A crop-spraying contractor needs an electric, folding-arm, heavy-lift hexacopter that sprays small, steep and wet fields where a tractor can't go. One person takes it out of a van, opens it, fills it and flies it many times a day. The contractor runs its own fleet and pays for its own repairs, so damaged pieces must be changed at the field edge with hand tools, and a mistake in refitting should show at once.

Spray mist settles on the whole aircraft, which is rinsed with clean water each evening. The pilot must see from a distance which way it faces. One failed battery connection must not bring it down. The contractor already owns chargers for 12-cell lithium packs and fills from cans with a 35 mm spout.

| Need | Target or limit |
|---|---|
| Spray liquid carried | 10 litres, 10 kg |
| Take-off mass, full | 25 kg at most (limit of the operating class) |
| Supply | 12 cells in series, 44.4 V nominal |
| Electric power in a full hover | 3,460 W |
| Full hover on one charge, a fifth left over | 8 minutes |
| Spray flow | 4 l/min at 3 bar |
| Tank empties in forward flight | with the nose 15 degrees down |
| Packed for transport, propellers on | 1,350 mm long and wide, 600 mm high |
| Hand force to free an arm | 20 N at most |
| Landing when full | 0.5 m/s daily; 1 m/s now and then without damage |
| Change of a complete arm | 30 minutes in the field |
| Production | 200 a year |

---

**What 25 kg asks of six rotors**

I size everything at the mass limit. 25 × 9.81 / 6 gives 41 N from each rotor in a hover. For control in gusts I want about twice that, so the arms are designed for 80 N each: 480 N against a weight of 245 N.

The power target sets the propeller. A 570 mm disc has 0.255 m² and needs an ideal 332 W at 41 N, or 1,990 W for six. The target of 3,460 W then asks for 58% overall efficiency, which is reasonable. A 450 mm propeller needs 421 W ideal, and at the same efficiency the aircraft would draw about 4,400 W. So it is 570 mm. With the motors on a 700 mm radius, neighbouring rotors are also 700 mm apart, which leaves 130 mm between discs.

At full thrust a propeller takes about 2.1 N m at 6,400 rpm, an estimate still to be tested. The direct-drive outrunner gives 1.2 N m rated and 2.2 N m peak. Hover takes about 2.1 × 41/80 = 1.1 N m. That leaves about 10% and 5% in hand, too little to rely on an estimate. If the test shows more than the motor gives, a larger one is needed. Two sealed stainless 8 × 16 × 5 mm bearings carry the shaft.

**Where the arm breaks**

The open aircraft spans 1,970 mm over its propeller tips and must pack into 1,350 mm. Folding down fails. A motor 340 mm beyond the hinge, with its propeller along the arm, would reach 200 mm below the floor, and turned across the arm, 570 mm propellers on hinges 360 mm apart would clash. So the arms fold sideways. A fold at the body, 190 mm out, would leave the tips of propellers laid along the arms on a circle of about 1,500 mm at the fold angle I use. With the hinge at 360 mm and a swing of 118 degrees, the circle is about 1,190 mm. Each motor then lies where the next arm stood, so all six close together, a little at a time.

The mid-arm hinge also sees less load: 80 N × 0.34 m = 27 N m, against 41 N m at the body. The pivot is vertical and 24.5 mm to one side of the tube; the lock sits on the other side. I considered a threaded collar over the joint, but it takes several turns and can be left half done. Instead, two hooks on the outer flange push a sprung cross pin aside and it snaps behind them. Their 5 degree faces wedge the flanges together, and 1.2 mm of spare pin travel takes up wear.

The lower hook carries most of the lift. I estimate 780 N on a neck 5.55 × 8 mm. With the load 5.7 mm off the neck's centre, that gives 780 × 5.7/41 + 780/44 = 126 MPa before the notch effect. At twice the load, 250 MPa leaves 6061, which yields at 276, almost nothing for the notch, so both hinge halves are 7075-T6, milled and anodised. The hook's fatigue life at the notch must be worked out before release.

Folded arms must not flap. A conical washer squeezes the pivot with about 900 N, for an estimated 1.1 N m of friction. An outer arm of about 0.8 kg needs at most 0.8 × 9.81 × 0.336 = 2.6 N m, so it stays put up to about 25 degrees of tilt.

The tubes are 30 mm 7075-T6, sawn and drilled, with a 2 mm wall inside the hinge and 1 mm outside. Stress is low, 39 N m / 1,155 mm³ = 34 MPa at the root and 37 MPa in the outer tube, so stiffness decides: together they let the motor rise about 2.2 mm at full thrust. Carbon tubes would save about 0.45 kg over six arms. I choose aluminium because it takes slit clamps and a locking screw's hole without bonded inserts.

**Body, packs and tank in one stack**

Six milled root sockets are sandwiched between two routed plates 40 mm apart. The plates are phenolic laminate, 2.5 mm above and 4 mm below, where the arms' load passes to the legs. Aluminium would weigh about twice as much and would be a conductor beside the power board. A 180 mm hatch under the vacuum-formed canopy opens the board and all its plugs.

The liquid is the load that changes, so the tank hangs centrally under the rotors, with the batteries between it and the body. One 16 Ah pack would put 241 A through one plug at full throttle. Two 8 Ah packs in parallel halve that to 121 A each, and either can carry the 78 A of hover alone. Each has its own 125 A fuse. That is too close to 121 A for sustained full throttle, so the flight controller reads each pack's current from a shunt on the power board and eases the throttles to hold it to 100 A. Plus and minus plugs differ, so only like poles mate. The packs slide in from the tail onto a flat 7075-T6 tray, between two guides and up to a lip, all lined with rubber. 7075-T6 would crack in tight bends, so the guides and the lip are sawn 6061 angles, screwed on.

At 200 a year, a rotomoulded HDPE tank suits better than a blow mould. Its floor falls 19.5 degrees from the nose to a sump, so it still drains with the nose 15 degrees down. Two necks with a 40 mm bore stand outside the tray, clear of the packs. A bought diaphragm pump sits under the sloping floor; 4 l/min at 3 bar is 20 W of hydraulic power, and its motor gives 47 W at the shaft.

Hoses stay outside: up in front of the tank to a manifold under the body, then under four arms to the nozzles. The two tail arms carry none and have red fittings, which tells the pilot the heading. Power and signal wires run inside the tubes, snaked for slack, and cross the open hinge in a braided sleeve.

**Landing**

Legs of 20 × 1.5 mm 7075 tube lean 23 degrees onto skids 576 mm apart. A 1 m/s landing brings 12.5 J. With rigid joints the four legs give about 600 N/mm together, so the force reaches √(2 × 12.5 × 600,000) = 3,900 N, or 970 N a leg. With the weight and an uneven touchdown I take 1,100 N. Its lever to the tray's socket is 128 mm: 141 N m / 375 mm³ = 376 MPa, below the roughly 500 MPa yield.

**Putting it together and keeping it running**

Tray, legs, skids and tank go together first, then the bottom plate with sockets, board and sensor bracket, then walls and top plate. Each arm is built complete on the bench. Its wires go through the root socket, it is clamped with two screws and a locking screw, and it plugs in through the hatch. The flight controller follows on four soft dampers, at about 19 Hz against the rotors' 70 Hz and more in hover. Propellers come last. To change an arm, the mechanic lifts off the canopy and the flight controller's shelf, pulls the plugs, frees the hose, takes out the locking screw and loosens the clamp.

Clockwise rotors have black seats and left-hand threads, the others silver and right-hand, so drag tightens every nut. The drive pegs stand on different circles, and a propeller won't seat on the wrong hand. The signal plugs on the flight controller are all alike, though, and two swapped arms wouldn't show until take-off. Each arm's plug needs a key of its own, which isn't in the model yet.

**Check against the brief**

- Liquid: met, about 10.6 litres brimful.
- Take-off mass: I allow 13.5 kg with batteries, which gives 23.5 kg full. Adding up the pieces comes nearer to 14.9 kg and 24.9 kg, without wires and hoses. The copper in the arms' twelve power wires alone is 12 × 0.61 m × 2.08 mm² × 8.96 g/cm³ = 0.14 kg, so by this sum the limit is missed. Carbon arm tubes would win back 0.45 kg; whether that is enough must be settled with all wires and hoses added up. To be weighed; a tank filled to the brim would be further over the limit. The tank is therefore of undyed HDPE, which shows the level, with a line hot-stamped at 10 litres to fill to on level ground. Its height is found by weighing 10 kg of water into the first tank; the 0.6 litres above it are room for foam.
- Supply: met, 12 cells, 44.4 V.
- Hover power: 78 A × 44.4 V = 3,460 W, to be tested.
- Hover time: 0.8 × 16 Ah / 78 A = 9.8 minutes, to be tested with the power.
- One battery connection lost: 78 A against a 125 A fuse, met for hover. At full throttle the other fuse would get 241 A and blow, and the aircraft would fall. The limit of 100 A a pack, 80% of the fuse, prevents that and leaves 22 A above hover on one pack. On two it costs some thrust: with all six pulling together, about 80 × (200/241)^(2/3) = 71 N a rotor. Until the throttles ease, the one pack and its fuse carry up to 200 A, and the pack is rated for 20 × 8 = 160 A; that neither the fuse nor the pack's own protection cuts out is to be tested with the aircraft tied down, once their trip times at 200 A have been compared with the time the throttles take.
- Spray flow: pump rated 5 l/min and 3.5 bar; to be tested at the nozzles.
- Draining: met with 4.5 degrees in hand, but for roughly 20 ml that stays in front of the outlet.
- Filling: met, 40 mm bore for a 35 mm spout.
- Packed size: met, about 1,190 mm across and 534 mm high.
- Freeing an arm: the spring asks for 9 to 16 N. Breaking the wedge loose comes on top, so to be tested. Above 20 N, the spring must be softer or the wedge steeper.
- Landing: 0.5 m/s and 1 m/s to be tested. At 1 m/s the legs hold, with 376 MPa. I estimate that a battery tray of 5052, which yields at 193 MPa, would begin to give at about 0.8 m/s, so 1 m/s asks for 193 / 0.8 = 241 MPa. The tray's 7075-T6 yields at roughly 500.
- Arm change in 30 minutes: to be tested.

Other weak spots: the motors, hinges and body have no seals, and the 7075 hinges and tray depend on their anodising and the evening rinse. A corroded bearing could seize in flight, which is why the motors' bearings are stainless and have seals of their own. Against mist and rinse water the power board still needs a coating and the canopy a gasket; neither is drawn. The tank has no baffles. If test flights with it half full show the surge upsetting control, it must get them, and their mass must be saved elsewhere.

design.py (build123d, millimetres) builds the pieces and their assembly, and ends with product, the parts list, where each made piece names the folder of its shop programs. Its other words: bodies: what moves as one, the first standing still; joins: how the copies of a body hold; joints: a tree, each at 0 in the pose drawn; stops: copies that meet at the end of a range; springs: their two ends; cables: drawn only; order: each copy with the way it comes from, and how far; show: about six seconds of the product at work; comes_out: pulls right out; carries: the load of its use; yearly: how many are made in a year; spec: the ratings, loads, sizes and flows of such a product; drives: what moves each axis; tools: tool points with their payload; balances: it walks, flies, swims or balances. Part 1 of 3:

FILE: design.py
"""Folding-arm spraying hexacopter: 1400 mm motor diagonal, 10 litre tank, 12S supply."""

from collections import defaultdict
from functools import cache
from math import acos, atan2, cos, degrees, hypot, pi, radians, sin, tan

from build123d import *


LAMINATE, ALUMINIUM, SHEET_ALUMINIUM = "phenolic laminate", "aluminium 6061-T6", "aluminium 5052-H32"
HARD_ALUMINIUM = "aluminium 7075-T6"
M3, M3_CLEAR, M4_CLEAR, M5_CLEAR = 3, 3.2, 4.3, 5.3
BORE_PLAY, LEAD_IN, SLIT = 0.1, 0.5, 1

# Skeleton
ARM_Z, ROOT_R, HINGE_R, MOTOR_R = 422, 190, 360, 700
ARM_ANGLES = range(0, 360, 60)
RED_ARMS = (240, 300)
BLADE_ANGLES = (84, 86, 86, 88, 89, 99)  # each propeller, from its arm
TUBE_D = 30
INNER_WALL, OUTER_WALL = 2, 1
TUBE_BORE = TUBE_D + BORE_PLAY
WAY_D, BUSH_BORE, BUSH_L, BUSH_FLANGE = 23, 20, 11.5, 1.5  # ISO 3547 flanged bush in each cable way
TUBE_SHORT = BUSH_FLANGE + 0.5  # a tube ends this far from its socket's floor, and traps the bush

# Body
PLATE_T, BODY_GAP, BODY_FLAT, BODY_CORNER = 2.5, 40, 176, 20
FLOOR_Z, LID_Z = ARM_Z - BODY_GAP / 2, ARM_Z + BODY_GAP / 2
BELLY_T = 4
BELLY_Z, DECK_Z = FLOOR_Z - BELLY_T, LID_Z + PLATE_T
WALL_ANGLES = range(30, 360, 60)
WALL_R, WALL_T, WALL_L = 166, 2, 138
TAB_AT, TAB_L, TAB_SLOT = 42, 16, (18.6, 2.2)
PORT_AT, PORT_D = -14, 8
HATCH_D = 180  # it lays the board and all its plugs open
LEAD_HOLES, LEAD_HOLE_D, GROMMET_LIP = [(-93, -80), (93, -80)], 22, 1.5
SENSOR_HOLE, SENSOR_HOLE_D, PUMP_LINK = (0, 150), 12, (112, -20)
LAMP, LAMP_Z, LAMP_SCREW = (28, 15, 22), 8, 9

# Canopy; radii are to the corners
CANOPY_BASE, CANOPY_SHOULDER, CANOPY_TOP = 135, 129.5, 76
SHOULDER_H, CANOPY_H, CANOPY_WALL, CANOPY_EDGE = 53, 75, 2, 5
FLANGE_R, FLANGE_FLAT = 136, 119
CANOPY_SCREW_R, CANOPY_SCREW_ANGLES, CANOPY_HOLE_D = 122, (30, 150, 210, 330), 3.4

# Root socket
ROOT_L, ROOT_W, ROOT_COLLAR, ROOT_DEPTH = 47, 45, 20, 43
ROOT_SCREWS = [(x, y) for x in (-4, -23, -42) for y in (-18.5, 18.5)]
ROOT_EAR_L, ROOT_CLAMPS, ROOT_PIN, ROOT_SLIT_END = 13, (10.3, 16.7), 10, 8
ROOT_WINDOW, ROOT_SIDE_WINDOW = (-37, -10, 29), (-37, -14, 22)
WINDOW_R, TAP_DEPTH, TAP_DRILL_DEPTH = 5.5, 7, 9.5
ROOT_RELIEF, ROOT_RELIEF_Y, ROOT_RELIEF_R = (-9, 6, 26), 17.5, 3  # between the lugs of the outer screws

# Clamp collars of sockets and hinges
COLLAR_D, EAR_REACH, EAR_H, EAR_SCREW, EAR_FILLET = 34.5, 26, 10, 21.7, 3
SAW_D, SAW_OFFSET = 50, 39
PAD_H, PAD_W, PAD_L = 18.1, 6, 8  # a flat seat and 3 mm of thread for each locking screw

# Fold hinge; x is measured from the mating faces
FOLD, FLANGE_T, FLANGE_H, FLANGE_TIP, FLANGE_HEEL = 118, 9, 35, 29, -19
SLEEVE_D, SLEEVE_L, COLLAR_L, RING_L, SLEEVE_PIN, SLEEVE_SLIT_END = 33.5, 38, 9, 5, 21, 25
HINGE_WEB = BUSH_L - BUSH_FLANGE + 0.2
HINGE_SEAT = HINGE_WEB + TUBE_SHORT
PIVOT, PIVOT_D, PIVOT_BUSH_BORE = (FLANGE_T / 2, -24.5), 4, 4.02
KNUCKLE_H, KNUCKLE_R, KNUCKLE_STOP, KNUCKLE_NOSE = 20, 4.8, 5, 7
# The upper pivot bush slides in its lug, so that the spring washer squeezes the knuckle between the two bushes' flanges:
# 900 N give 1.1 N m, which keeps a folded arm where it is put
PIVOT_BUSH_D, PIVOT_FLANGE_D, PIVOT_FLANGE_T, LOWER_BUSH_L, UPPER_BUSH_L, FORK_PLAY, PIVOT_LEAD = 5.5, 9, 0.8, 6, 8, 0.4, 0.3
UPPER_LUG_BORE, UPPER_BUSH_PLAY, UPPER_BUSH_EDGE = 6, 0.03, 0.1  # the upper bush is solid and turned to a sliding fit, the lower wrapped and pressed in
SPRING_WASHER, SPRING_WASHER_FREE, BUSH_RELIEF = (7, 3.2, 0.7), 0.85, (5.7, 1.3)  # the reamer runs out in the relief
FORK = (-KNUCKLE_H / 2 - PIVOT_FLANGE_T, KNUCKLE_H / 2 + PIVOT_FLANGE_T + FORK_PLAY)
HEEL_RELIEF, HEEL_END = 0.3, 12  # the flanges bear on each other only beside the lock
# The spring wedges the cross pin behind the hooks and draws the flanges tight; the spare travel takes up tolerance and wear
LOCK, LOCK_TRAVEL, LOCK_SPARE = (-FLANGE_T / 2, 18.5), 4, 1.2
CROSS_PIN_D, CROSS_PIN_L, CROSS_PIN_HEAD, PIN_SLOT_W, CLIP = 3, 37, (5, 1), 3.1, (6, 2.3, 0.6)
# The lower hook and the pin's slot carry most of the rotor's lift, so both halves are of 7075-T6
HOOK_Z, HOOK_H, HOOK_TIP, HOOK_BACK, HOOK_REACH, HOOK_SHOULDER, HOOK_NOSE = 10, 8, 16.5, 27, 13, 5, 5.5
RAMP_ANGLE, WEDGE_ANGLE, HOOK_LAND, HOOK_PLAY = 20, 5, 0.8, 0.2
HOOK_THROAT = LOCK[1] + LOCK_SPARE + PIN_SLOT_W / 2 + HOOK_PLAY
HOOK_WINDOW_Y, HOOK_WINDOW, HOOK_WINDOW_R = 22.1, (12, 10), 1.6
PLUNGER_BORE, PLUNGER_D, PLUNGER_TAIL, BUTTON_D, BUTTON_H = 6, 5.95, 2.9, 8.5, 3
BUTTON_SLOT, PIN_SINK = (1.5, 1), 4  # a driver in the slot turns the cross hole upright
SPRING_D, SPRING_WIRE, SPRING_FITTED, SPRING_FREE, SPRING_COILS = 8, 0.8, 12, 16.5, 5

# Motor mount; x is measured from the rotor axis
MOUNT_L, MOUNT_W, MOUNT_R, MOUNT_TOP, MOUNT_BOTTOM = 90, 48, 4, 15, -17
MOUNT_WALL, MOUNT_END_WALL, MOUNT_BOSS_R, MOUNT_POCKET_R = 2, 4, 4, 5.5
MOUNT_SCREWS = [(x, y) for x in (-41, 41) for y in (-20, 20)]
SOCKET_AF, SOCKET_END, SOCKET_FLOOR, SOCKET_BOLT = 34, -77, -47, -62
NOTCH, NOTCH_Y, NOTCH_Z, NOTCH_R = (-72, -51), 7.5, 8, 3
FLUTE_ZS, FLUTE, END_FLUTE_L, FLUTE_DEPTH = (-7, 0, 7), (76, 3), 36, 0.5
SOCKET_SLIT, BOLT_SLEEVE = (-50, 1.5), (5, 3.2, 29.5)  # the sleeve keeps the wires off the cross bolt
MOTOR_PCD, MOTOR_RELIEF_D, PHASE_X, PHASE_SLOT = 30, 18, -22, (21, 9)
ESC, ESC_X, PHASE_PLUG, PHASE_NOSE = (48, 30, 13), 17, (19.5, 8, 12), (17, 5.6, 7)
NOZZLE_PLATE_END, NOZZLE_X, NOZZLE_Z, NOZZLE_SCREWS = 72, 58, -58, [(62, -19), (62, 19)]

# Motor, from its foot; the inside is that of a 24-slot, 28-pole outrunner
MOTOR_D, MOTOR_H, MOTOR_FOOT, SLOTS, POLES = 63, 27.5, 5, 24, 28
SHAFT_D, BEARING, BEARING_ZS, STEM_D = 8, (8, 16, 5), (2, 17), 21
CORE_D, CORE_Z, CAN_Z = 54.4, (8, 20), (6, 21)
PILOT_D, PILOT_H = 10, 1.5
MOTOR_Z = MOUNT_TOP + PLATE_T

# Propeller seat, stud, nut and blade. Black turns clockwise and has left-hand threads, silver the reverse: drag tightens both
SEAT_D, SEAT_H, DISH_D, DISH_DEPTH, SEAT_CBORE, SEAT_CBORE_Z = 31, 12, 26, 2, 6, 4
SEAT_CIRCLES = {"black": (18, range(0, 360, 90)), "silver": (16, range(45, 360, 90))}  # a propeller's pegs fit only its own hand
HANDS = {"black": "left", "silver": "right"}
HUB_D, HUB_H, HUB_BORE, DOME_D, DOME_RIM, DOME_H = 37, 14, 10, 24, 4.5, 9
STUD_D, STUD_L, STUD_Z, NUT_SLEEVE, NUT_TAP, NUT_DRILL = 6, 20, 1.2, (9.9, 13), 12.5, 15
NUT_FLATS, NUT_FLANGE = 21, 1  # a socket tightens it to 6 N m
PROP_PITCH = 203
BLADE = [  # radius, leading edge, trailing edge, thickness
    (12, 13, -13, 8.5), (28, 15, -15, 8), (48, 16, -16, 7), (72, 20.5, -20, 6), (98, 24, -23.5, 5.5),
    (125, 24.5, -24.5, 5), (160, 22, -21, 4.2), (200, 17.5, -16, 3.4), (240, 13, -11.5, 2.6),
    (268, 9.5, -8.3, 2), (279, 6.5, -7.2, 1.6), (285, -1, -6.5, 0.9)]
SEAT_Z = MOTOR_Z + MOTOR_H
HUB_Z = SEAT_Z + SEAT_H - DISH_DEPTH

# Landing gear
SKID_X, SKID_L, SKID_D, SKID_WALL = 288, 480, 16, 1.5
FOAM_D, FOAM_WALL, FOAM_L = 32, 8.25, 145
LEG_Y, LEG_LEAN, LEG_D, LEG_WALL = 62, 23, 20, 1.5
TEE_R, TEE_BOSS_D, TEE_H, TEE_FLOOR, TEE_BOLT, TEE_SLIT = 12, 23.5, 36, 10, 26, 16
LEG_BLOCK, LEG_BLOCK_H, LEG_BLOCK_R, LEG_BOLT, LEG_GAP = 30, 24, 4, 16, 5
LEG_SCREWS = [(x, y) for x in (-11.5, 8.5) for y in (-11.5, 11.5)]
SKID_Z = FOAM_D / 2

# Tank: height, half width, half length, middle along y and corner radius of each section.
# The floor falls 20 degrees from the nose to a sump, and drains in forward flight
TANK = [(125, 60, 22, -51, 18), (175, 104, 112, 0, 45), (248, 149, 154, 0, 45), (308, 149, 154, 0, 45)]
TANK_INSIDE = [(1, 0.35), (0.8, 0.7), (0.25, 1), (-1, 1)]  # how far the wall lifts and narrows each section, in thicknesses
TANK_EDGES, TANK_WALL, TANK_PARTING = (10, 20, 20, 20), 3, 281
TANK_BOTTOM, TANK_TOP = TANK[0][0], TANK[3][0]
SUMP_EDGE = TANK[0][3] + TANK[0][2]
FLOOR_FALL = degrees(atan2(TANK[1][0] - TANK_BOTTOM, TANK[1][2] - SUMP_EDGE))
NECK_X, NECK_Y, NECK_D, NECK_BEND, NECK_TOP, NECK_BORE, NECK_PITCH, NECK_THREAD = 190, -99, 50, 34, 345, 40, 4, 15
NECK_SEAT = NECK_TOP - NECK_THREAD  # the thread is a welded-on ring
NECK_BLEND, CHANNEL, CHANNEL_DEPTH = 3, (60, 258), 4
RIB_W, RIB_DEPTH = 36, 5  # a cross groove stiffens the top
CAP_D, CAP_H, CAP_TOP, GASKET, GASKET_SQUEEZE = 56, 19, 2.5, (50.6, 40, 2), 0.4
OUTLET, OUTLET_D, BOSS_D, BOSS_H = (0, TANK[0][3]), 10, 30, 6
HANGERS = [(x, y) for x in (-112, 112) for y in (-71, -39, 39, 71)]  # close to the side walls, which take the weight
PUMP_RUN, PUMP_SCREWS, PUMP_AXIS = 82, [(x, y) for x in (-31, 31) for y in (0, 40)], -27  # up the floor from the sump
OUTLET_Z = TANK_BOTTOM - 33

# The spray circuit lies outside the body: the manifold hangs under the bottom plate, and the hoses are tied under the arms
MANIFOLD, MANIFOLD_Y, MANIFOLD_SCREW, MANIFOLD_PORT, FITTING_D, HOSE_D = (40, 30, 13), 112, 13, 7.5, 13, 8
HOSE_X, HOSE_LANE, HOSE_SAG, HOSE_BEND = 92, -(TUBE_D + HOSE_D) / 2, -27, 45
HOSE_TIES, TIE_W, TIE_T = (223, 597), 3.6, 1
PUMP_LEAD_D, LEG_TIE_Z = 4.5, 250

# Battery tray and packs, with 16 mm of room over them; the packs slide between two guides up to a lip
TRAY_T, TRAY_WINGS, TRAY_NOTCH, TRAY_FRONT = 3, (176, 79), (45, 44), -128
TRAY_WINDOW, TRAY_WINDOWS = (46, 42), [(x, y) for x in (-38, 38) for y in (-94, -36, 26)]
PACK_STOP, PACK_STOP_SCREW, LIP_W, GUIDE_L, GUIDE_SCREW = (10, 20, 2), 6, 140, 44, 14  # lip and guides are angles: foot, height, thickness
STRAP_YS, STRAP_W, STRAP_T = (-58, 14), 20, 1.2
PACK, PACK_X, PACK_Y, PACK_PAD = (76, 190, 63), 39, -30, (68, 180, 2)
BUFFER, BUFFER_Z, PACK_PLAY = (3, 40, 10), 11, 0.5  # rubber strips keep the packs off the lip and the guides
LIP_Y, GUIDE_X = PACK_Y + PACK[1] / 2 + BUFFER[0], PACK_X + PACK[0] / 2 + BUFFER[0] + PACK_PLAY
STRAP_X = PACK_X + PACK[0] / 2 + STRAP_T / 2
TRAY_Z = TANK_TOP + BOSS_H
TRAY_TOP = TRAY_Z + TRAY_T

# Antenna bracket
BRACKET_W, BRACKET_Y, BRACKET_CHAMFER, BRACKET_SLOT, BRACKET_SLOT_AT = 72, (134, 276), 3, (7, 43), (29.75, 244)
RAIL, RAIL_SCREW = (12.5, 64, 2), 26.5
BRACKET_SCREWS = [(x, y) for x in (-28, 28) for y in (141, 171)]
RADAR, RADAR_Y, RADAR_SCREW, MAST_Y, LINK_AT, LINK_D = (48, 48, 18), 251, 20, 218, (-14, 208), 10
FOOT_D, FOOT_H, FOOT_CONE, FOOT_NECK, FOOT_BORE = 16, 38, (4, 18), 10, 20
MAST_D, MAST_WALL, MAST_L = 6, 1, 105
GPS_D, GPS_H, GPS_BOSS, GPS_LEAD_D, MAST_TIE = 52, 13, (7, 8, 5), 3, 52
# Two screws and two cross pins set the compass's heading
FOOT_SCREWS, MAST_PIN, FOOT_PIN_AT, GPS_PIN_AT = [(-4.5, 0), (4.5, 0)], (2, 10), 10, 5

# Electronics in the body
BOARD_FLAT, BOARD_CORNER, BOARD_T, BOARD_POST, BOARD_SCREW_R, BOARD_SCREW_ANGLES = 68, 10, 2, 15, 68, (30, 150, 270)
BOARD_Z = FLOOR_Z + BOARD_POST
OUTLET_R, XT60_PITCH, XT60_PIN_D, LEAD_PAD_D = 54, 7.2, 2.7, 4.6
LEAD_PADS = [(s * x, y) for s in (-1, 1) for x, y in ((27, -5), (22, -21))]  # plus and minus of the left pack, and of the right
PUMP_PLUG, SUPPLY_PLUG, PLUS_PIN, MINUS_PIN = (0, -50), (0, 62), 7, 8
DAMPERS, DAMPER_H, DAMPER_HOLE, SHELF = [(x, y) for x in (-28, 28) for y in (-96, 96)], 12, 8, (72, 210)
CONTROLLER, RECEIVER, RECEIVER_Y = (45, 70, 18), (44, 26, 14), -58
SIGNAL_NOSE, SIGNAL_GRIP, SIGNAL_PORTS = (7, 4, 5), (8, 6, 6), range(-25, 26, 10)
SHELF_TOP = DECK_Z + DAMPER_H + PLATE_T
BOW_AT, BOW_W, SNAKE, SNAKE_STEP = (92, 102, 124, 134), 30, 8, 35
POWER_LANE, SIGNAL_LANE = (1.9, 4.8), 7.6  # from the tube's axis
SIGNAL_Z, RED_WIRE, BLACK_WIRE = ARM_Z + 8.8, "#d8302a rubber", "black rubber"

LOW, HIGH = (Align.CENTER, Align.CENTER, Align.MIN), (Align.CENTER, Align.CENTER, Align.MAX)
UP, DOWN, EAST, WEST, NORTH, SOUTH = (0, 0, 1), (0, 0, -1), (1, 0, 0), (-1, 0, 0), (0, 1, 0), (0, -1, 0)


def polar(angle, x, y=0):
    """The point x along and y beside the ray at that angle."""
    a = radians(angle)
    return (x * cos(a) - y * sin(a), x * sin(a) + y * cos(a))


def ring_of(diameter, angles=(45, 135, 225, 315)):
    return [polar(a, diameter / 2) for a in angles]


def facing(point, way):
    """A place whose z points that way."""
    return Plane(origin=point, z_dir=way).location


def leg_x(z):
    return SKID_X - (z - SKID_Z) * tan(radians(LEG_LEAN))


def leg_run(z):
    """Distance along a leg from the skid's axis to that height."""
    return (z - SKID_Z) / cos(radians(LEG_LEAN))


def leg_screw_holes(z, way):
    """Screw holes of the four leg sockets that stand on (1) or hang under (-1) the height z."""
    return [(sx * (leg_x(z) + way * x), sy * LEG_Y + y) for sx in (-1, 1) for sy in (-1, 1) for x, y in LEG_SCREWS]


ROOT_HOLES = [polar(a, ROOT_R + x, y) for a in ARM_ANGLES for x, y in ROOT_SCREWS]
CANOPY_HOLES = [polar(a, CANOPY_SCREW_R) for a in CANOPY_SCREW_ANGLES]
BOARD_HOLES = [polar(a, BOARD_SCREW_R) for a in BOARD_SCREW_ANGLES]
MANIFOLD_HOLES = [(x, MANIFOLD_Y) for x in (-MANIFOLD_SCREW, MANIFOLD_SCREW)]
FOOT_HOLES = [(x, MAST_Y + y) for x, y in FOOT_SCREWS]
RAIL_HOLES = [(s * BRACKET_SLOT_AT[0], BRACKET_SLOT_AT[1] + y) for s in (-1, 1) for y in (-RAIL_SCREW, RAIL_SCREW)]
SEAT_HOLES = {colour: ring_of(*circle) for colour, circle in SEAT_CIRCLES.items()}
RADAR_HOLES = [(x, RADAR_Y + y) for x in (-RADAR_SCREW, RADAR_SCREW) for y in (-RADAR_SCREW, RADAR_SCREW)]
INNER_TUBE_L = HINGE_R - HINGE_SEAT - (ROOT_R - ROOT_DEPTH + TUBE_SHORT)
OUTER_TUBE_L = MOTOR_R + SOCKET_FLOOR - TUBE_SHORT - (HINGE_R + HINGE_SEAT)
LEG_L = round(leg_run(BELLY_Z) - LEG_GAP - TEE_FLOOR)
PLUNGER_L = FLANGE_TIP + SPRING_FITTED - LOCK[1] + PLUNGER_TAIL
LEG_BOLT_AT = [TEE_BOLT - TEE_FLOOR, leg_run(TRAY_TOP) + LEG_BOLT - TEE_FLOOR, leg_run(BELLY_Z) - LEG_BOLT - TEE_FLOOR]


# Features shared by several pieces

def rod(diameter, start, way, length, mode=Mode.ADD):
    """A cylinder from a point, added to the part in hand."""
    add(facing(start, way) * Solid.make_cylinder(diameter / 2, length), mode=mode)


def drill(diameter, start, way, depth):
    rod(diameter, start, way, depth, Mode.SUBTRACT)


def blind_hole(diameter, start, way, depth):
    """A drilled hole with its 118 degree point."""
    drill(diameter, start, way, depth)
    point = Solid.make_cone(diameter / 2, 0, diameter / 2 / tan(radians(59)))
    add(facing(start, way) * Pos(0, 0, depth) * point, mode=Mode.SUBTRACT)


def tapped_m3(start, way):
    drill(M3, start, way, TAP_DEPTH)
    blind_hole(2.5, start, way, TAP_DRILL_DEPTH)


def lead_in(diameter, start, way, width=LEAD_IN):
    add(facing(start, way) * Solid.make_cone(diameter / 2 + width, diameter / 2, width), mode=Mode.SUBTRACT)


def holes(points, diameter):
    """Round holes in the sketch in hand."""
    add([Pos(*p) * Face(Wire.make_circle(diameter / 2)) for p in points], mode=Mode.SUBTRACT)


def flat(sketch, thickness):
    with BuildPart() as part:
        extrude(sketch, thickness)
    return part.part


def turned(*profile):
    """A solid of revolution about z through the points (radius, z)."""
    with BuildPart() as part:
        with BuildSketch(Plane.XZ):
            Polygon(*profile, align=None)
        revolve(axis=Axis.Z)
    return part.part


def bush(outside, bore, length):
    return turned((bore / 2, 0), (outside / 2, 0), (outside / 2, length), (bore / 2, length))


# Flat plates

def body_outline():
    """The hexagon with clipped corners, the root socket holes and the slots for the walls' tabs."""
    with BuildSketch() as plate:
        RegularPolygon(BODY_FLAT, 6, major_radius=False)
        RegularPolygon(ROOT_R, 6, major_radius=False, rotation=30, mode=Mode.INTERSECT)
        fillet(plate.vertices(), BODY_CORNER)
        holes(ROOT_HOLES + CANOPY_HOLES, M3_CLEAR)
        with PolarLocations(WALL_R, 6, WALL_ANGLES[0]), Locations((0, -TAB_AT), (0, TAB_AT)):
            SlotOverall(*TAB_SLOT, rotation=90, mode=Mode.SUBTRACT)
    return plate.sketch


def make_top_plate():
    outline = body_outline()
    with BuildSketch() as plate:
        add(outline)
        holes([(0, 0)], HATCH_D)
        holes(DAMPERS, DAMPER_HOLE)
    return flat(plate.sketch, PLATE_T)


def make_bottom_plate():
    outline = body_outline()
    with BuildSketch() as plate:
        add(outline)
        holes(leg_screw_holes(BELLY_Z, -1) + BOARD_HOLES + MANIFOLD_HOLES + BRACKET_SCREWS, M3_CLEAR)
        holes(LEAD_HOLES, LEAD_HOLE_D)
        holes([SENSOR_HOLE], SENSOR_HOLE_D)
        holes([PUMP_LINK], LINK_D + 0.2)
    return flat(plate.sketch, BELLY_T)


def wall(*openings):
    with BuildSketch() as plate:
        Rectangle(WALL_L, BODY_GAP - 0.2)
        with Locations((-TAB_AT, 0), (TAB_AT, 0)):
            Rectangle(TAB_L, BODY_GAP + 2 * PLATE_T)
        # Reliefs let the plates seat beside the tabs
        holes([(s * TAB_AT + e * (TAB_L / 2 + 1.1), t * (BODY_GAP / 2 - 0.1)) for s in (-1, 1) for e in (-1, 1) for t in (-1, 1)], 2.2)
        for points, diameter in openings:
            holes(points, diameter)
    return flat(plate.sketch, WALL_T)


def make_side_wall():
    return wall()


def make_front_wall():
    return wall(([(-LAMP_SCREW, LAMP_Z), (LAMP_SCREW, LAMP_Z)], M3_CLEAR), ([(0, LAMP_Z)], 6))


def make_port_wall():
    return wall(([(PORT_AT, 0)], PORT_D + 0.2))


def make_motor_plate():
    with BuildSketch() as plate:
        RectangleRounded(MOUNT_L - 0.4, MOUNT_W, MOUNT_R)
        holes(MOUNT_SCREWS, M3_CLEAR)
        holes(ring_of(MOTOR_PCD), M4_CLEAR)
        holes([(0, 0)], MOTOR_RELIEF_D)
        with Locations((PHASE_X, 0)):
            SlotOverall(*PHASE_SLOT, rotation=90, mode=Mode.SUBTRACT)
    return flat(plate.sketch, PLATE_T)


def make_nozzle_plate():
    with BuildSketch() as plate:
        with Locations(((NOZZLE_PLATE_END - MOUNT_L / 2) / 2, 0)):
            RectangleRounded(NOZZLE_PLATE_END + MOUNT_L / 2, MOUNT_W, MOUNT_R)
        holes(MOUNT_SCREWS + NOZZLE_SCREWS, M3_CLEAR)
    return flat(plate.sketch, PLATE_T)


# Each angle on the tray: its piece, the middle of its upright face, the way its foot points, and its screws' distance from the middle
PACK_STOPS = [*[("Pack guide", (s * GUIDE_X, TRAY_FRONT + GUIDE_L / 2), 90 - 90 * s, GUIDE_SCREW) for s in (-1, 1)], ("Pack lip", (0, LIP_Y), 90, PACK_X)]
PACK_STOP_HOLES = [(x + dx, y + dy) for _, (x, y), angle, screw in PACK_STOPS for dx, dy in (polar(angle, PACK_STOP_SCREW, -screw), polar(angle, PACK_STOP_SCREW, screw))]


def make_battery_tray():
    with BuildSketch() as plate:
        Rectangle(2 * TRAY_WINGS[0], 2 * TRAY_WINGS[1])
        with Locations((-TRAY_WINGS[0], 0), (TRAY_WINGS[0], 0)):
            Rectangle(2 * TRAY_NOTCH[0], 2 * TRAY_NOTCH[1], mode=Mode.SUBTRACT)
        Rectangle(2 * (GUIDE_X + PACK_STOP[0]), -TRAY_FRONT, align=(Align.CENTER, Align.MAX))
        fillet([v for v in plate.vertices() if v.Y > TRAY_FRONT + 1], 6)
        holes(leg_screw_holes(TRAY_TOP, 1) + PACK_STOP_HOLES, M3_CLEAR)
        holes(HANGERS, M5_CLEAR)
        with Locations([(sx * leg_x(TRAY_TOP - TRAY_T / 2), sy * LEG_Y) for sx in (-1, 1) for sy in (-1, 1)]):
            SlotOverall(LEG_D + 4, LEG_D + 0.5, mode=Mode.SUBTRACT)
        with Locations([(x, y) for x in (-STRAP_X, STRAP_X) for y in STRAP_YS]):
            SlotOverall(STRAP_W + 4, 3.5, rotation=90, mode=Mode.SUBTRACT)
        with Locations(TRAY_WINDOWS):
            RectangleRounded(*TRAY_WINDOW, 8, mode=Mode.SUBTRACT)
    return flat(plate.sketch, TRAY_T)


def pack_stop(length, screw):
    """A sawn angle whose upright face, toward the packs, stands on x = 0."""
    foot, height, thickness = PACK_STOP
    with BuildPart() as angle:
        Box(foot, length, thickness, align=(Align.MIN, Align.CENTER, Align.MIN))
        Box(thickness, length, height, align=(Align.MIN, Align.CENTER, Align.MIN))
        for y in (-screw, screw):
            drill(M3_CLEAR, (PACK_STOP_SCREW, y, 0), UP, thickness)
    return angle.part


def make_pack_lip():
    return pack_stop(LIP_W, PACK_X)


def make_pack_guide():
    return pack_stop(GUIDE_L, GUIDE_SCREW)


def make_avionics_shelf():
    with BuildSketch() as plate:
        RectangleRounded(*SHELF, 8)
        holes(DAMPERS, DAMPER_HOLE)
    return flat(plate.sketch, PLATE_T)


def make_antenna_bracket():
    with BuildSketch() as plate:
        with Locations((0, sum(BRACKET_Y) / 2)):
            Rectangle(BRACKET_W, BRACKET_Y[1] - BRACKET_Y[0])
        chamfer(plate.vertices(), BRACKET_CHAMFER)
        with Locations((0, BRACKET_Y[0])):
            SlotOverall(52, SENSOR_HOLE_D + 5, rotation=90, mode=Mode.SUBTRACT)
        with Locations([(s * BRACKET_SLOT_AT[0], BRACKET_SLOT_AT[1]) for s in (-1, 1)]):
            RectangleRounded(*BRACKET_SLOT, 2, mode=Mode.SUBTRACT)
        holes(BRACKET_SCREWS + RADAR_HOLES + FOOT_HOLES + RAIL_HOLES, M3_CLEAR)
        holes([LINK_AT], LINK_D + 0.2)
    return flat(plate.sketch, PLATE_T)


def make_bracket_rail():
    """It stiffens the bracket's slotted edge."""
    with BuildSketch() as plate:
        Rectangle(*RAIL[:2])
        chamfer(plate.vertices(), BRACKET_CHAMFER)
        RectangleRounded(*BRACKET_SLOT, 2, mode=Mode.SUBTRACT)
        holes([(0, -RAIL_SCREW), (0, RAIL_SCREW)], M3_CLEAR)
    return flat(plate.sketch, RAIL[2])


# Arm fittings

def collar_outline(side):
    """A clamp collar seen along its tube, with the ear toward that side."""
    with BuildSketch() as collar:
        Circle(COLLAR_D / 2)
        with Locations((side * EAR_REACH / 2, 0)):
            Rectangle(EAR_REACH, EAR_H)
        fillet([v for v in collar.vertices() if 10 < side * v.X < EAR_REACH - 1 and abs(v.Y) > 1], EAR_FILLET)
    return collar.sketch


def pad_outline(diameter):
    """A round collar seen along its tube, rising to the locking screw's seat."""
    r, corner = diameter / 2, (PAD_W / 2, PAD_H)
    foot = polar(degrees(atan2(*corner[::-1]) - acos(r / hypot(*corner))), r)
    with BuildSketch() as pad:
        with BuildLine():
            Polyline(foot, corner, (-corner[0], corner[1]), (-foot[0], foot[1]))
            ThreePointArc((-foot[0], foot[1]), (0, -r), foot)
        make_face()
    return pad.sketch


def saw_cut(side, start, end):
    """What a slitting saw takes out between two places of its arbor."""
    with BuildPart() as cut:
        with BuildSketch():
            with Locations(((start + end) / 2, side * SAW_OFFSET)):
                SlotCenterToCenter(abs(end - start), SAW_D)
        extrude(amount=SLIT / 2, both=True)
    return cut.part


def make_root_socket():
    collar, pad, slit = collar_outline(1), pad_outline(COLLAR_D), saw_cut(1, ROOT_COLLAR + SAW_D, ROOT_SLIT_END)
    with BuildPart() as socket:
        Box(ROOT_L, ROOT_W, BODY_GAP, align=(Align.MAX, Align.CENTER, Align.CENTER))
        extrude(Plane.YZ * pad, ROOT_COLLAR, dir=EAST)
        extrude(Plane.YZ.offset(ROOT_COLLAR - ROOT_EAR_L) * collar, ROOT_EAR_L, dir=EAST)
        drill(TUBE_BORE, (ROOT_COLLAR, 0, 0), WEST, ROOT_COLLAR + ROOT_DEPTH)
        drill(WAY_D, (0, 0, 0), WEST, ROOT_L)
        lead_in(TUBE_BORE, (ROOT_COLLAR, 0, 0), WEST)
        for plane, (x0, x1, width) in ((Plane.XY, ROOT_WINDOW), (Plane.XZ, ROOT_SIDE_WINDOW)):
            with BuildSketch(plane), Locations(((x0 + x1) / 2, 0)):
                RectangleRounded(x1 - x0, width, WINDOW_R)
            extrude(amount=ROOT_W, both=True, mode=Mode.SUBTRACT)
        for side in (-1, 1):
            with BuildSketch(Plane.XZ.offset(side * ROOT_RELIEF_Y)), Locations((sum(ROOT_RELIEF[:2]) / 2, 0)):
                RectangleRounded(ROOT_RELIEF[1] - ROOT_RELIEF[0], ROOT_RELIEF[2], ROOT_RELIEF_R)
            extrude(amount=side * ROOT_W, mode=Mode.SUBTRACT)
        for x, y in ROOT_SCREWS:
            tapped_m3((x, y, BODY_GAP / 2), DOWN)
            tapped_m3((x, y, -BODY_GAP / 2), UP)
        for x in ROOT_CLAMPS:
            drill(M3_CLEAR, (x, EAR_SCREW, 0), UP, EAR_H)
            drill(M3, (x, EAR_SCREW, 0), DOWN, EAR_H)
        drill(M3, (ROOT_PIN, 0, 0), UP, COLLAR_D)
        add(slit, mode=Mode.SUBTRACT)
    return socket.part


@cache
def hinge_sleeve(way):
    """The slit tube sleeve behind a hinge flange, toward +x (1) or -x (-1)."""
    back, mouth, along = way * FLANGE_T, way * (FLANGE_T + SLEEVE_L), (way, 0, 0)
    collar, pad, slit = collar_outline(-1), pad_outline(SLEEVE_D), saw_cut(-1, mouth + way * SAW_D, back + way * SLEEVE_SLIT_END)
    with BuildPart() as sleeve:
        rod(SLEEVE_D, (back, 0, 0), along, SLEEVE_L)
        rod(COLLAR_D, (back, 0, 0), along, RING_L)
        extrude(Plane.YZ.offset(back + way * SLEEVE_PIN) * pad, PAD_L / 2, both=True)
        extrude(Plane.YZ.offset(mouth - way * COLLAR_L) * collar, COLLAR_L, dir=along)
        drill(TUBE_BORE, (way * HINGE_WEB, 0, 0), along, SLEEVE_L)
        drill(WAY_D, (back, 0, 0), along, SLEEVE_L)
        lead_in(TUBE_BORE, (mouth, 0, 0), (-way, 0, 0))
        drill(M3, (back + way * SLEEVE_PIN, 0, 0), UP, COLLAR_D)
        drill(M3, (mouth - way * COLLAR_L / 2, -EAR_SCREW, 0), UP, EAR_H)
        drill(M3_CLEAR, (mouth - way * COLLAR_L / 2, -EAR_SCREW, 0), DOWN, EAR_H)
        add(slit, mode=Mode.SUBTRACT)
    return sleeve.part


def folded(x, y):
    """Where a point of the outer half, measured from the pivot, lies when the arm is folded."""
    dx, dy = polar(-FOLD, x, y)
    return (PIVOT[0] + dx, PIVOT[1] + dy)


def inner_flange_plan():
    """Flange and knuckle from above; the knuckle's flat nose is the folded stop."""
    nose = folded(KNUCKLE_NOSE, KNUCKLE_STOP)
    with BuildSketch() as plan:
        Polygon((0, FLANGE_TIP), (-FLANGE_T, FLANGE_TIP), (-FLANGE_T, PIVOT[1]), (0, nose[1]), nose, folded(1.5, KNUCKLE_STOP),
                folded(0, KNUCKLE_R), PIVOT, (PIVOT[0], PIVOT[1] + KNUCKLE_R), (0, PIVOT[1] + KNUCKLE_R), align=None)
        with Locations(PIVOT):
            Circle(KNUCKLE_R)
    return plan.sketch


def inner_flange_face():
    """Flange and knuckle seen along the tube."""
    with BuildSketch() as face:
        with Locations(((FLANGE_TIP + FLANGE_HEEL) / 2, 0)):
            Rectangle(FLANGE_TIP - FLANGE_HEEL, FLANGE_H)
        Rectangle(-folded(KNUCKLE_NOSE, KNUCKLE_STOP)[1], KNUCKLE_H, align=(Align.MAX, Align.CENTER))
        fillet([v for v in face.vertices() if abs(v.X - FLANGE_HEEL) < 0.1 and abs(v.Y) < FLANGE_H / 2 - 1], EAR_FILLET)
    return face.sketch


def make_inner_hinge():
    plan, face, sleeve = inner_flange_plan(), inner_flange_face(), hinge_sleeve(-1)
    with BuildPart() as half:
        extrude(plan, FLANGE_H, both=True)
        extrude(Plane.YZ * face, 2 * FLANGE_T, both=True, mode=Mode.INTERSECT)
        with Locations((FLANGE_T, PIVOT[1], -KNUCKLE_H), (FLANGE_T, PIVOT[1], KNUCKLE_H)):
            Box(2 * FLANGE_T, 2 * FLANGE_T, KNUCKLE_H, mode=Mode.SUBTRACT)
        with BuildSketch(Plane.YZ), Locations((HOOK_WINDOW_Y, -HOOK_Z), (HOOK_WINDOW_Y, HOOK_Z)):
            RectangleRounded(*HOOK_WINDOW, HOOK_WINDOW_R)
        extrude(amount=-FLANGE_T, mode=Mode.SUBTRACT)
        # The cross pin's slot runs out at top and bottom
        with BuildSketch(), Locations((LOCK[0], LOCK[1] + (LOCK_SPARE - LOCK_TRAVEL) / 2)):
            SlotCenterToCenter(LOCK_TRAVEL + LOCK_SPARE, PIN_SLOT_W, rotation=90)
        extrude(amount=FLANGE_H, both=True, mode=Mode.SUBTRACT)
        drill(PLUNGER_BORE, (LOCK[0], 0, 0), NORTH, FLANGE_TIP)
        lead_in(PLUNGER_BORE, (LOCK[0], FLANGE_TIP, 0), SOUTH, PIVOT_LEAD)
        drill(WAY_D, (0, 0, 0), WEST, FLANGE_T)
        drill(PIVOT_D, (*PIVOT, -FLANGE_H / 2), UP, FLANGE_H)
        lead_in(PIVOT_D, (*PIVOT, KNUCKLE_H / 2), DOWN, PIVOT_LEAD)
        add(sleeve)
    return half.part


def catch_x(y):
    """The hook's wedge face, which touches the cross pin."""
    return LOCK[0] - CROSS_PIN_D / 2 / cos(radians(WEDGE_ANGLE)) + (y - LOCK[1]) * tan(radians(WEDGE_ANGLE))


def hook_plan():
    """A hook from above: a ramp that pushes the cross pin aside, and a self-locking wedge behind the pin."""
    foot = catch_x(HOOK_TIP) - HOOK_LAND
    nose = HOOK_TIP + (HOOK_REACH + foot) * tan(radians(RAMP_ANGLE))
    with BuildSketch() as hook:
        Polygon((1, HOOK_THROAT), (1, HOOK_BACK), (-HOOK_SHOULDER, HOOK_BACK), (-HOOK_REACH, nose + HOOK_NOSE), (-HOOK_REACH, nose),
                (foot, HOOK_TIP), (catch_x(HOOK_TIP), HOOK_TIP), (catch_x(HOOK_THROAT), HOOK_THROAT), align=None)
        fillet(hook.vertices().sort_by_distance((catch_x(HOOK_THROAT), HOOK_THROAT, 0))[0], PIN_SLOT_W / 2)
    return hook.sketch


def outer_flange_plan():
    with BuildSketch() as plan:
        with BuildLine():
            Polyline((0, PIVOT[1]), (0, FLANGE_TIP), (FLANGE_T, FLANGE_TIP), (FLANGE_T, PIVOT[1]))
            ThreePointArc((FLANGE_T, PIVOT[1]), (PIVOT[0], PIVOT[1] - FLANGE_T / 2), (0, PIVOT[1]))
        make_face()
    return plan.sketch


def make_outer_hinge():
    plan, hook, sleeve = outer_flange_plan(), hook_plan(), hinge_sleeve(1)
    with BuildPart() as half:
        extrude(plan, FLANGE_H / 2, both=True)
        with Locations((*PIVOT, sum(FORK) / 2)):
            Box(2 * FLANGE_T, 2 * KNUCKLE_STOP, FORK[1] - FORK[0], mode=Mode.SUBTRACT)
        with Locations((0, HEEL_END, 0)):
            Box(2 * HEEL_RELIEF, 2 * FLANGE_TIP, FLANGE_H, align=(Align.CENTER, Align.MAX, Align.CENTER), mode=Mode.SUBTRACT)
        for z in (-HOOK_Z, HOOK_Z):
            extrude(Pos(0, 0, z) * hook, HOOK_H / 2, both=True)
        drill(WAY_D, (0, 0, 0), EAST, FLANGE_T)
        drill(PIVOT_BUSH_D, (*PIVOT, 0), DOWN, FLANGE_H / 2)
        drill(UPPER_LUG_BORE, (*PIVOT, 0), UP, FLANGE_H / 2)
        drill(BUSH_RELIEF[0], (*PIVOT, -FLANGE_H / 2), UP, BUSH_RELIEF[1])
        add(sleeve)
    return half.part


def make_upper_pivot_bush():
    """Its flange stands on z = 0 and bears on the knuckle; the pivot screw's head bears on its other end."""
    r, bore, flange, end = (UPPER_LUG_BORE - UPPER_BUSH_PLAY) / 2, PIVOT_BUSH_BORE / 2, PIVOT_FLANGE_D / 2, UPPER_BUSH_L
    return turned((bore + PIVOT_LEAD, 0), (flange - PIVOT_LEAD, 0), (flange, PIVOT_LEAD), (flange, PIVOT_FLANGE_T), (r, PIVOT_FLANGE_T),
                  (r, end - PIVOT_LEAD), (r - PIVOT_LEAD, end), (bore + UPPER_BUSH_EDGE, end), (bore, end - UPPER_BUSH_EDGE), (bore, PIVOT_LEAD))


def make_lock_plunger():
    r, head = PLUNGER_D / 2, BUTTON_D / 2
    blank = turned((0, 0), (r - LEAD_IN, 0), (r, LEAD_IN), (r, PLUNGER_L), (head, PLUNGER_L),
                   (head, PLUNGER_L + BUTTON_H - LEAD_IN), (head - LEAD_IN, PLUNGER_L + BUTTON_H), (0, PLUNGER_L + BUTTON_H))
    with BuildPart() as plunger:
        add(blank)
        drill(CROSS_PIN_D, (0, -BUTTON_D, PLUNGER_TAIL), NORTH, 2 * BUTTON_D)
        lead_in(CROSS_PIN_D, (0, -r, PLUNGER_TAIL), NORTH, (PIN_SINK - CROSS_PIN_D) / 2)
        with Locations((0, 0, PLUNGER_L + BUTTON_H)):
            Box(BUTTON_SLOT[0], BUTTON_D, BUTTON_SLOT[1], align=HIGH, mode=Mode.SUBTRACT)
    return plunger.part


def make_lock_spring():
    return bush(SPRING_D, SPRING_D - 2 * SPRING_WIRE, SPRING_FITTED)


def tube(diameter, thickness, length, cross_holes=()):
    """A tube along z; each hole is (diameter, z, the side it is drilled from, whether it goes through both walls)."""
    with BuildPart() as part:
        with BuildSketch():
            Circle(diameter / 2)
            Circle(diameter / 2 - thickness, mode=Mode.SUBTRACT)
        extrude(amount=length)
        for hole, z, side, through in cross_holes:
            drill(hole, Vector(0, 0, z) + Vector(side) * diameter, -Vector(side), diameter * (2 if through else 1))
    return part.part


HINGE_PIN_AT = FLANGE_T + SLEEVE_PIN - HINGE_SEAT
INNER_TUBE_HOLES = [(M3_CLEAR, z, WEST, False) for z in (ROOT_DEPTH - TUBE_SHORT + ROOT_PIN, INNER_TUBE_L - HINGE_PIN_AT)]
OUTER_TUBE_HOLES = [(M3_CLEAR, HINGE_PIN_AT, WEST, False), (BOLT_SLEEVE[0], MOTOR_R + SOCKET_BOLT - HINGE_R - HINGE_SEAT, NORTH, True)]
LEG_HOLES = [(M3_CLEAR, z, side, True) for z, side in zip(LEG_BOLT_AT, (EAST, NORTH, NORTH))]
SKID_HOLES = [(M3_CLEAR, SKID_L / 2 + y, EAST, True) for y in (-LEG_Y, LEG_Y)]
MAST_HOLES = [(MAST_PIN[0], z, EAST, True) for z in (FOOT_PIN_AT, MAST_L - GPS_PIN_AT)]


def make_inner_tube():
    return tube(TUBE_D, INNER_WALL, INNER_TUBE_L, INNER_TUBE_HOLES)


def make_outer_tube():
    return tube(TUBE_D, OUTER_WALL, OUTER_TUBE_L, OUTER_TUBE_HOLES)


def mount_pocket():
    """The room for the speed controller, round the four screw bosses."""
    x0, x1, y = MOUNT_END_WALL - MOUNT_L / 2, MOUNT_L / 2 - MOUNT_WALL, MOUNT_W / 2 - MOUNT_WALL
    boss_x, boss_y = (v - MOUNT_BOSS_R for v in MOUNT_SCREWS[-1])
    with BuildSketch() as pocket:
        RectangleRounded(2 * boss_x, 2 * y, MOUNT_POCKET_R)
        with Locations(((x0 + x1) / 2, 0)):
            RectangleRounded(x1 - x0, 2 * boss_y, MOUNT_POCKET_R)
    return pocket.sketch


def make_motor_mount():
    pocket = mount_pocket()
    with BuildPart() as mount:
        with BuildSketch(Plane.XY.offset(MOUNT_BOTTOM)):
            RectangleRounded(MOUNT_L, MOUNT_W, MOUNT_R)
        extrude(amount=MOUNT_TOP - MOUNT_BOTTOM)
        with BuildSketch(Plane.YZ.offset(SOCKET_END)):
            RegularPolygon(SOCKET_AF / 2, 8, major_radius=False, rotation=22.5)
        extrude(amount=-SOCKET_END - MOUNT_L / 2)
        extrude(Pos(0, 0, MOUNT_BOTTOM + MOUNT_WALL) * pocket, MOUNT_W, dir=UP, mode=Mode.SUBTRACT)
        drill(TUBE_BORE, (SOCKET_END, 0, 0), EAST, SOCKET_FLOOR - SOCKET_END)
        drill(WAY_D, (SOCKET_FLOOR, 0, 0), EAST, 15)
        lead_in(TUBE_BORE, (SOCKET_END, 0, 0), EAST)
        for side in (-1, 1):
            with BuildSketch(Plane.XY.offset(side * NOTCH_Z)), Locations([(sum(NOTCH) / 2, s * (NOTCH_Y + 10)) for s in (-1, 1)]):
                RectangleRounded(NOTCH[1] - NOTCH[0], 20, NOTCH_R)
            extrude(amount=side * SOCKET_AF, mode=Mode.SUBTRACT)
            with BuildSketch(Plane.XZ.offset(side * MOUNT_W / 2)), Locations([(0, z) for z in FLUTE_ZS]):
                SlotOverall(*FLUTE)
            extrude(amount=FLUTE_DEPTH, both=True, mode=Mode.SUBTRACT)
        with BuildSketch(Plane.YZ.offset(MOUNT_L / 2)), Locations([(0, z) for z in FLUTE_ZS]):
            SlotOverall(END_FLUTE_L, FLUTE[1])
        extrude(amount=-FLUTE_DEPTH, mode=Mode.SUBTRACT)
        with BuildSketch(Plane.XY.offset(MOUNT_BOTTOM)), Locations((SOCKET_END, 0)):
            SlotCenterToCenter(2 * (SOCKET_SLIT[0] - SOCKET_END), SOCKET_SLIT[1])
        extrude(amount=MOUNT_WALL + 1, mode=Mode.SUBTRACT)
        drill(M3_CLEAR, (SOCKET_BOLT, -SOCKET_AF, 0), NORTH, 2 * SOCKET_AF)
        for x, y in MOUNT_SCREWS:
            tapped_m3((x, y, MOUNT_TOP), DOWN)
            tapped_m3((x, y, MOUNT_BOTTOM), UP)
    return mount.part


def propeller_seat(colour):
    r, dish, floor = SEAT_D / 2, DISH_D / 2, SEAT_H - DISH_DEPTH
    blank = turned((STUD_D / 2, PILOT_H), (PILOT_D / 2, PILOT_H), (PILOT_D / 2, 0), (r, 0), (r, SEAT_H - LEAD_IN),
                   (r - LEAD_IN, SEAT_H), (dish + LEAD_IN, SEAT_H), (dish, SEAT_H - LEAD_IN), (dish, floor), (STUD_D / 2, floor))
    with BuildPart() as seat:
        add(blank)
        with Locations([(*p, floor) for p in SEAT_HOLES[colour]]):
            CounterBoreHole(M3_CLEAR / 2, SEAT_CBORE / 2, floor - SEAT_CBORE_Z)
    return seat.part


def make_propeller_seat_black():
    return propeller_seat("black")


def make_propeller_seat_silver():
    return propeller_seat("silver")


def make_propeller_nut():
    """A domed nut with six flats on its rim; its sleeve centres the hub and reaches down to the stud."""
    r, tip = NUT_SLEEVE[0] / 2, -NUT_SLEEVE[1]
    with BuildPart() as nut:
        with BuildSketch(Plane.XZ):
            with BuildLine():
                Polyline((0, DOME_H), (0, tip), (r - LEAD_IN, tip), (r, tip + LEAD_IN), (r, 0), (DOME_D / 2, 0), (DOME_D / 2, DOME_RIM))
                TangentArc((0, DOME_H), (DOME_D / 2, DOME_RIM), tangent=(1, 0))
            make_face()
        revolve(axis=Axis.Z)
        with BuildSketch(Plane.XY.offset(NUT_FLANGE)):
            Circle(DOME_D)
            RegularPolygon(NUT_FLATS / 2, 6, major_radius=False, mode=Mode.SUBTRACT)
        extrude(amount=DOME_H, mode=Mode.SUBTRACT)
        drill(STUD_D, (0, 0, tip), UP, NUT_TAP)
        blind_hole(STUD_D - 1, (0, 0, tip), UP, NUT_DRILL)
    return nut.part


# Landing gear

def make_leg():
    return tube(LEG_D, LEG_WALL, LEG_L, LEG_HOLES)


def make_skid():
    return tube(SKID_D, SKID_WALL, SKID_L, SKID_HOLES)


def make_skid_sleeve():
    return tube(FOAM_D, FOAM_WALL, FOAM_L)


def make_leg_socket():
    """A slit block along the leg, with a foot that leans by the leg's angle."""
    foot = Rot(0, LEG_LEAN, 0)
    with BuildPart() as socket:
        with BuildSketch(Plane.XY.offset(LEG_BLOCK_H)):
            RectangleRounded(LEG_BLOCK, LEG_BLOCK, LEG_BLOCK_R)
            Circle((LEG_D + BORE_PLAY) / 2, mode=Mode.SUBTRACT)
            Rectangle(LEG_BLOCK, SLIT, align=(Align.MAX, Align.CENTER), mode=Mode.SUBTRACT)
        extrude(amount=-2 * LEG_BLOCK_H)
        split(bisect_by=Plane(foot), keep=Keep.TOP)
        lead_in(LEG_D + BORE_PLAY, (0, 0, LEG_BLOCK_H), DOWN)
        drill(M3_CLEAR, (0, -LEG_BLOCK, LEG_BOLT), NORTH, 2 * LEG_BLOCK)
        for x, y in LEG_SCREWS:
            tapped_m3((foot * Pos(x, y)).position, Plane(foot).z_dir)
    return socket.part

def tee_ring():
    with BuildSketch() as ring:
        with BuildLine():
            Polyline((TEE_R, 0), (TEE_R, TEE_R), (-TEE_R, TEE_R), (-TEE_R, 0))
            ThreePointArc((-TEE_R, 0), (0, -TEE_R), (TEE_R, 0))
        make_face()
    return ring.sketch


def make_skid_tee():
    ring = tee_ring()
    with BuildPart() as tee:
        extrude(Plane.XZ * ring, TEE_R, both=True)
        rod(TEE_BOSS_D, (0, 0, 0), UP, TEE_H)
        drill(LEG_D + BORE_PLAY, (0, 0, TEE_FLOOR), UP, TEE_H)
        lead_in(LEG_D + BORE_PLAY, (0, 0, TEE_H), DOWN)
        drill(SKID_D + BORE_PLAY, (0, -TEE_R, 0), NORTH, 2 * TEE_R)
        lead_in(SKID_D + BORE_PLAY, (0, TEE_R, 0), SOUTH)
        with Locations((0, 0, TEE_H), (0, 0, -TEE_SLIT)):
            Box(SLIT, 3 * TEE_R, 2 * TEE_SLIT, mode=Mode.SUBTRACT)
        for z in (0, TEE_BOLT):
            drill(M3_CLEAR, (-TEE_H, 0, z), EAST, 2 * TEE_H)
    return tee.part


def make_mast():
    return tube(MAST_D, MAST_WALL, MAST_L, MAST_HOLES)


def make_mast_foot():
    blank = turned((0, 0), (FOOT_D / 2, 0), (FOOT_D / 2, FOOT_CONE[0]), (FOOT_NECK / 2, FOOT_CONE[1]), (FOOT_NECK / 2, FOOT_H), (0, FOOT_H))
    with BuildPart() as foot:
        add(blank)
        blind_hole(MAST_D + 0.1, (0, 0, FOOT_H), DOWN, FOOT_BORE)
        drill(MAST_PIN[0] - 0.02, (-FOOT_D, 0, FOOT_H - FOOT_BORE + FOOT_PIN_AT), EAST, 2 * FOOT_D)
        for x, y in FOOT_SCREWS:
            tapped_m3((x, y, 0), UP)
    return foot.part


# Canopy and tank

@cache
def canopy_form(inset=0):
    """The faceted dome, or what lies that far inside it."""
    lean, slope = (atan2(run * cos(pi / 6), rise) for run, rise in (
        (CANOPY_BASE - CANOPY_SHOULDER, SHOULDER_H), (CANOPY_SHOULDER - CANOPY_TOP, CANOPY_H - SHOULDER_H)))
    with BuildPart() as dome:
        with BuildSketch():
            RegularPolygon(CANOPY_BASE * cos(pi / 6) - inset / cos(lean), 6, major_radius=False)
        extrude(amount=CANOPY_H - inset, taper=degrees(lean))
        with BuildSketch():
            RegularPolygon(CANOPY_SHOULDER * cos(pi / 6) + SHOULDER_H * tan(slope) - inset / cos(slope), 6, major_radius=False)
        extrude(amount=CANOPY_H - inset, taper=degrees(slope), mode=Mode.INTERSECT)
        fillet([e for e in dome.edges() if e.center().Z > 1], CANOPY_EDGE - inset)
    return dome.part


def canopy_flange():
    with BuildSketch() as flange:
        Circle(FLANGE_R)
        Rectangle(3 * FLANGE_R, 2 * FLANGE_FLAT, mode=Mode.INTERSECT)
    return flange.sketch


def make_canopy():
    outside, inside, flange = canopy_form(), canopy_form(CANOPY_WALL), canopy_flange()
    with BuildPart() as canopy:
        add(outside)
        extrude(flange, CANOPY_WALL)
        add(inside, mode=Mode.SUBTRACT)
        for x, y in CANOPY_HOLES:
            drill(CANOPY_HOLE_D, (x, y, 0), UP, CANOPY_WALL)
    return canopy.part


@cache
def tank_form(inset=0):
    """The tank with its two elbow necks and its channel, or what lies that far inside it."""
    levels = [section[0] + lift * inset for section, (lift, _) in zip(TANK, TANK_INSIDE)]
    with BuildPart() as neck:
        with BuildLine(Plane.XZ.offset(-NECK_Y)):
            FilletPolyline((100, TANK_PARTING), (NECK_X, TANK_PARTING), (NECK_X, NECK_SEAT - inset), radius=NECK_BEND)
        with BuildSketch(Plane((100, NECK_Y, TANK_PARTING), x_dir=DOWN, z_dir=EAST)):
            Circle(NECK_D / 2 - inset)
        sweep()
    with BuildPart() as tank:
        for z, (_, x, y, middle, corner), (_, narrow) in zip(levels, TANK, TANK_INSIDE):
            with BuildSketch(Plane.XY.offset(z)), Locations((0, middle)):
                RectangleRounded(2 * (x - narrow * inset), 2 * (y - narrow * inset), corner - narrow * inset)
        loft(ruled=True)
        for z, radius in zip(levels, TANK_EDGES):
            fillet(tank.edges().filter_by(lambda e: abs(e.bounding_box().min.Z - z) + e.bounding_box().size.Z < 0.01), radius - inset)
        with BuildSketch(Plane.XY.offset(TANK_TOP - CHANNEL_DEPTH - inset)):
            RectangleRounded(CHANNEL[0] - 2 * CHANNEL_DEPTH + inset, CHANNEL[1] - 2 * CHANNEL_DEPTH + inset, 8)
        extrude(amount=2 * CHANNEL_DEPTH, taper=-45, mode=Mode.SUBTRACT)
        with BuildSketch(Plane.YZ), Locations((0, TANK_TOP - RIB_DEPTH - inset)):
            Trapezoid(RIB_W + inset, 2 * RIB_DEPTH, 135, align=(Align.CENTER, Align.MIN))
        extrude(amount=NECK_X, both=True, mode=Mode.SUBTRACT)
        add([neck.part, mirror(neck.part, Plane.YZ, mode=Mode.PRIVATE)])
        fillet([e for e in tank.edges(Select.NEW) if e.geom_type != GeomType.LINE and abs(e.center().Y - NECK_Y) < NECK_D / 2], NECK_BLEND + inset)
    return tank.part


def make_tank():
    outside, inside = tank_form(), tank_form(TANK_WALL)
    with BuildPart() as tank:
        add(outside)
        add(inside, mode=Mode.SUBTRACT)
        for x in (-NECK_X, NECK_X):
            drill(NECK_BORE, (x, NECK_Y, NECK_SEAT), DOWN, 2 * TANK_WALL)
        drill(OUTLET_D, (*OUTLET, TANK_BOTTOM), UP, 2 * TANK_WALL)
    return tank.part


def make_cap_gasket():
    return bush(*GASKET)


def board_outline():
    with BuildSketch() as board:
        RegularPolygon(BOARD_FLAT, 6, major_radius=False, rotation=30)
        fillet(board.vertices(), BOARD_CORNER)
    return board.sketch


def make_power_board():
    outline = board_outline()
    with BuildSketch() as board:
        add(outline)
        holes(BOARD_HOLES, M3_CLEAR)
        holes(LEAD_PADS, LEAD_PAD_D)
        holes([polar(a, OUTLET_R, s * XT60_PITCH / 2) for a in ARM_ANGLES for s in (-1, 1)], XT60_PIN_D)
    return flat(board.sketch, BOARD_T)


# Standard parts

def socket_screw(d, length, head_d, head_h, key, button=False):
    shank = [(0, -length), (0.38 * d, -length), (d / 2, 0.12 * d - length), (d / 2, 0), (head_d / 2, 0)]
    crown = [(head_d / 2, 0.15 * head_h), (0.45 * head_d, 0.4 * head_h), (0.25 * head_d, head_h)] if button else [(head_d / 2, 0.9 * head_h), (0.45 * head_d, head_h)]
    blank = turned(*shank, *crown, (0, head_h))
    with BuildPart() as screw:
        add(blank)
        with BuildSketch(Plane.XY.offset(head_h)):
            RegularPolygon(key / 2, 6, major_radius=False)
        extrude(amount=-0.55 * head_h, mode=Mode.SUBTRACT)
    return screw.part


def make_cap_screw(d, length):
    return socket_screw(d, length, {3: 5.5, 4: 7}[d], d, {3: 2.5, 4: 3}[d])


def make_button_screw(d, length):
    return socket_screw(d, length, 1.9 * d, 0.55 * d, {3: 2, 4: 2.5, 5: 3}[d], button=True)


def make_pivot_screw():
    """ISO 7379 shoulder screw."""
    shoulder = socket_screw(PIVOT_D - 0.03, FLANGE_H, 7, 3, 2)
    with BuildPart() as screw:
        add(shoulder)
        rod(M3, (0, 0, -FLANGE_H), DOWN, 7)
    return screw.part


def hexagon(across, length, bore):
    with BuildSketch() as section:
        RegularPolygon(across / 2, 6, major_radius=False)
        Circle(bore / 2, mode=Mode.SUBTRACT)
    return flat(section.sketch, length)


def make_locknut():
    body = hexagon(5.5, 2.4, M3)
    with BuildPart() as nut:
        add(body)
        add(turned((1.5, 2.4), (2.6, 2.4), (2.2, 4), (1.5, 4)))
    return nut.part


def make_pivot_bush(length):
    """Its flange stands on z = 0."""
    r, bore, flange = PIVOT_BUSH_D / 2, PIVOT_BUSH_BORE / 2, PIVOT_FLANGE_D / 2
    return turned((bore + PIVOT_LEAD, 0), (flange - PIVOT_LEAD, 0), (flange, PIVOT_LEAD), (flange, PIVOT_FLANGE_T), (r, PIVOT_FLANGE_T),
                  (r, length - 0.2), (r - 0.1, length), (bore + 0.1, length), (bore, length - 0.2), (bore, PIVOT_LEAD))


def make_cross_pin():
    """Head above and groove below: it can leave its slot neither way."""
    r, groove, head, clip = CROSS_PIN_D / 2 - 0.01, CLIP[1] / 2, CROSS_PIN_HEAD[0] / 2, -FLANGE_H - 0.2
    return turned((0, -CROSS_PIN_L), (r - 0.4, -CROSS_PIN_L), (r, 0.4 - CROSS_PIN_L), (r, clip - CLIP[2] - 0.05), (groove, clip - CLIP[2] - 0.05),
                  (groove, clip), (r, clip), (r, 0), (head, 0), (head, CROSS_PIN_HEAD[1] - 0.3), (head - 0.3, CROSS_PIN_HEAD[1]), (0, CROSS_PIN_HEAD[1]))


def make_pin_clip():
    with BuildSketch() as clip:
        Circle(CLIP[0] / 2)
        Circle(CLIP[1] / 2, mode=Mode.SUBTRACT)
        Rectangle(CLIP[0], 0.84 * CLIP[1], align=(Align.MIN, Align.CENTER), mode=Mode.SUBTRACT)
    return flat(clip.sketch, CLIP[2])


def make_mast_pin():
    r, length = MAST_PIN[0] / 2, MAST_PIN[1]
    return turned((0, 0), (r - 0.2, 0), (r, 0.2), (r, length - 0.2), (r - 0.2, length), (0, length))


def make_propeller_stud():
    """Screwed home on the bell's pilot; z = 0 is its top."""
    r = STUD_D / 2
    blank = turned((0, -STUD_L), (r - 0.6, -STUD_L), (r, 0.6 - STUD_L), (r, -0.6), (r - 0.6, 0), (0, 0))
    with BuildPart() as stud:
        add(blank)
        with BuildSketch():
            RegularPolygon(1.5, 6, major_radius=False)
        extrude(amount=-3.5, mode=Mode.SUBTRACT)
    return stud.part


def make_grommet(hole, bore, sheet, rim=GROMMET_LIP):
    r, lip, top = hole / 2, hole / 2 + rim, sheet + GROMMET_LIP
    return turned((bore / 2, -GROMMET_LIP), (lip, -GROMMET_LIP), (lip, 0), (r, 0), (r, sheet), (lip, sheet), (lip, top), (bore / 2, top))
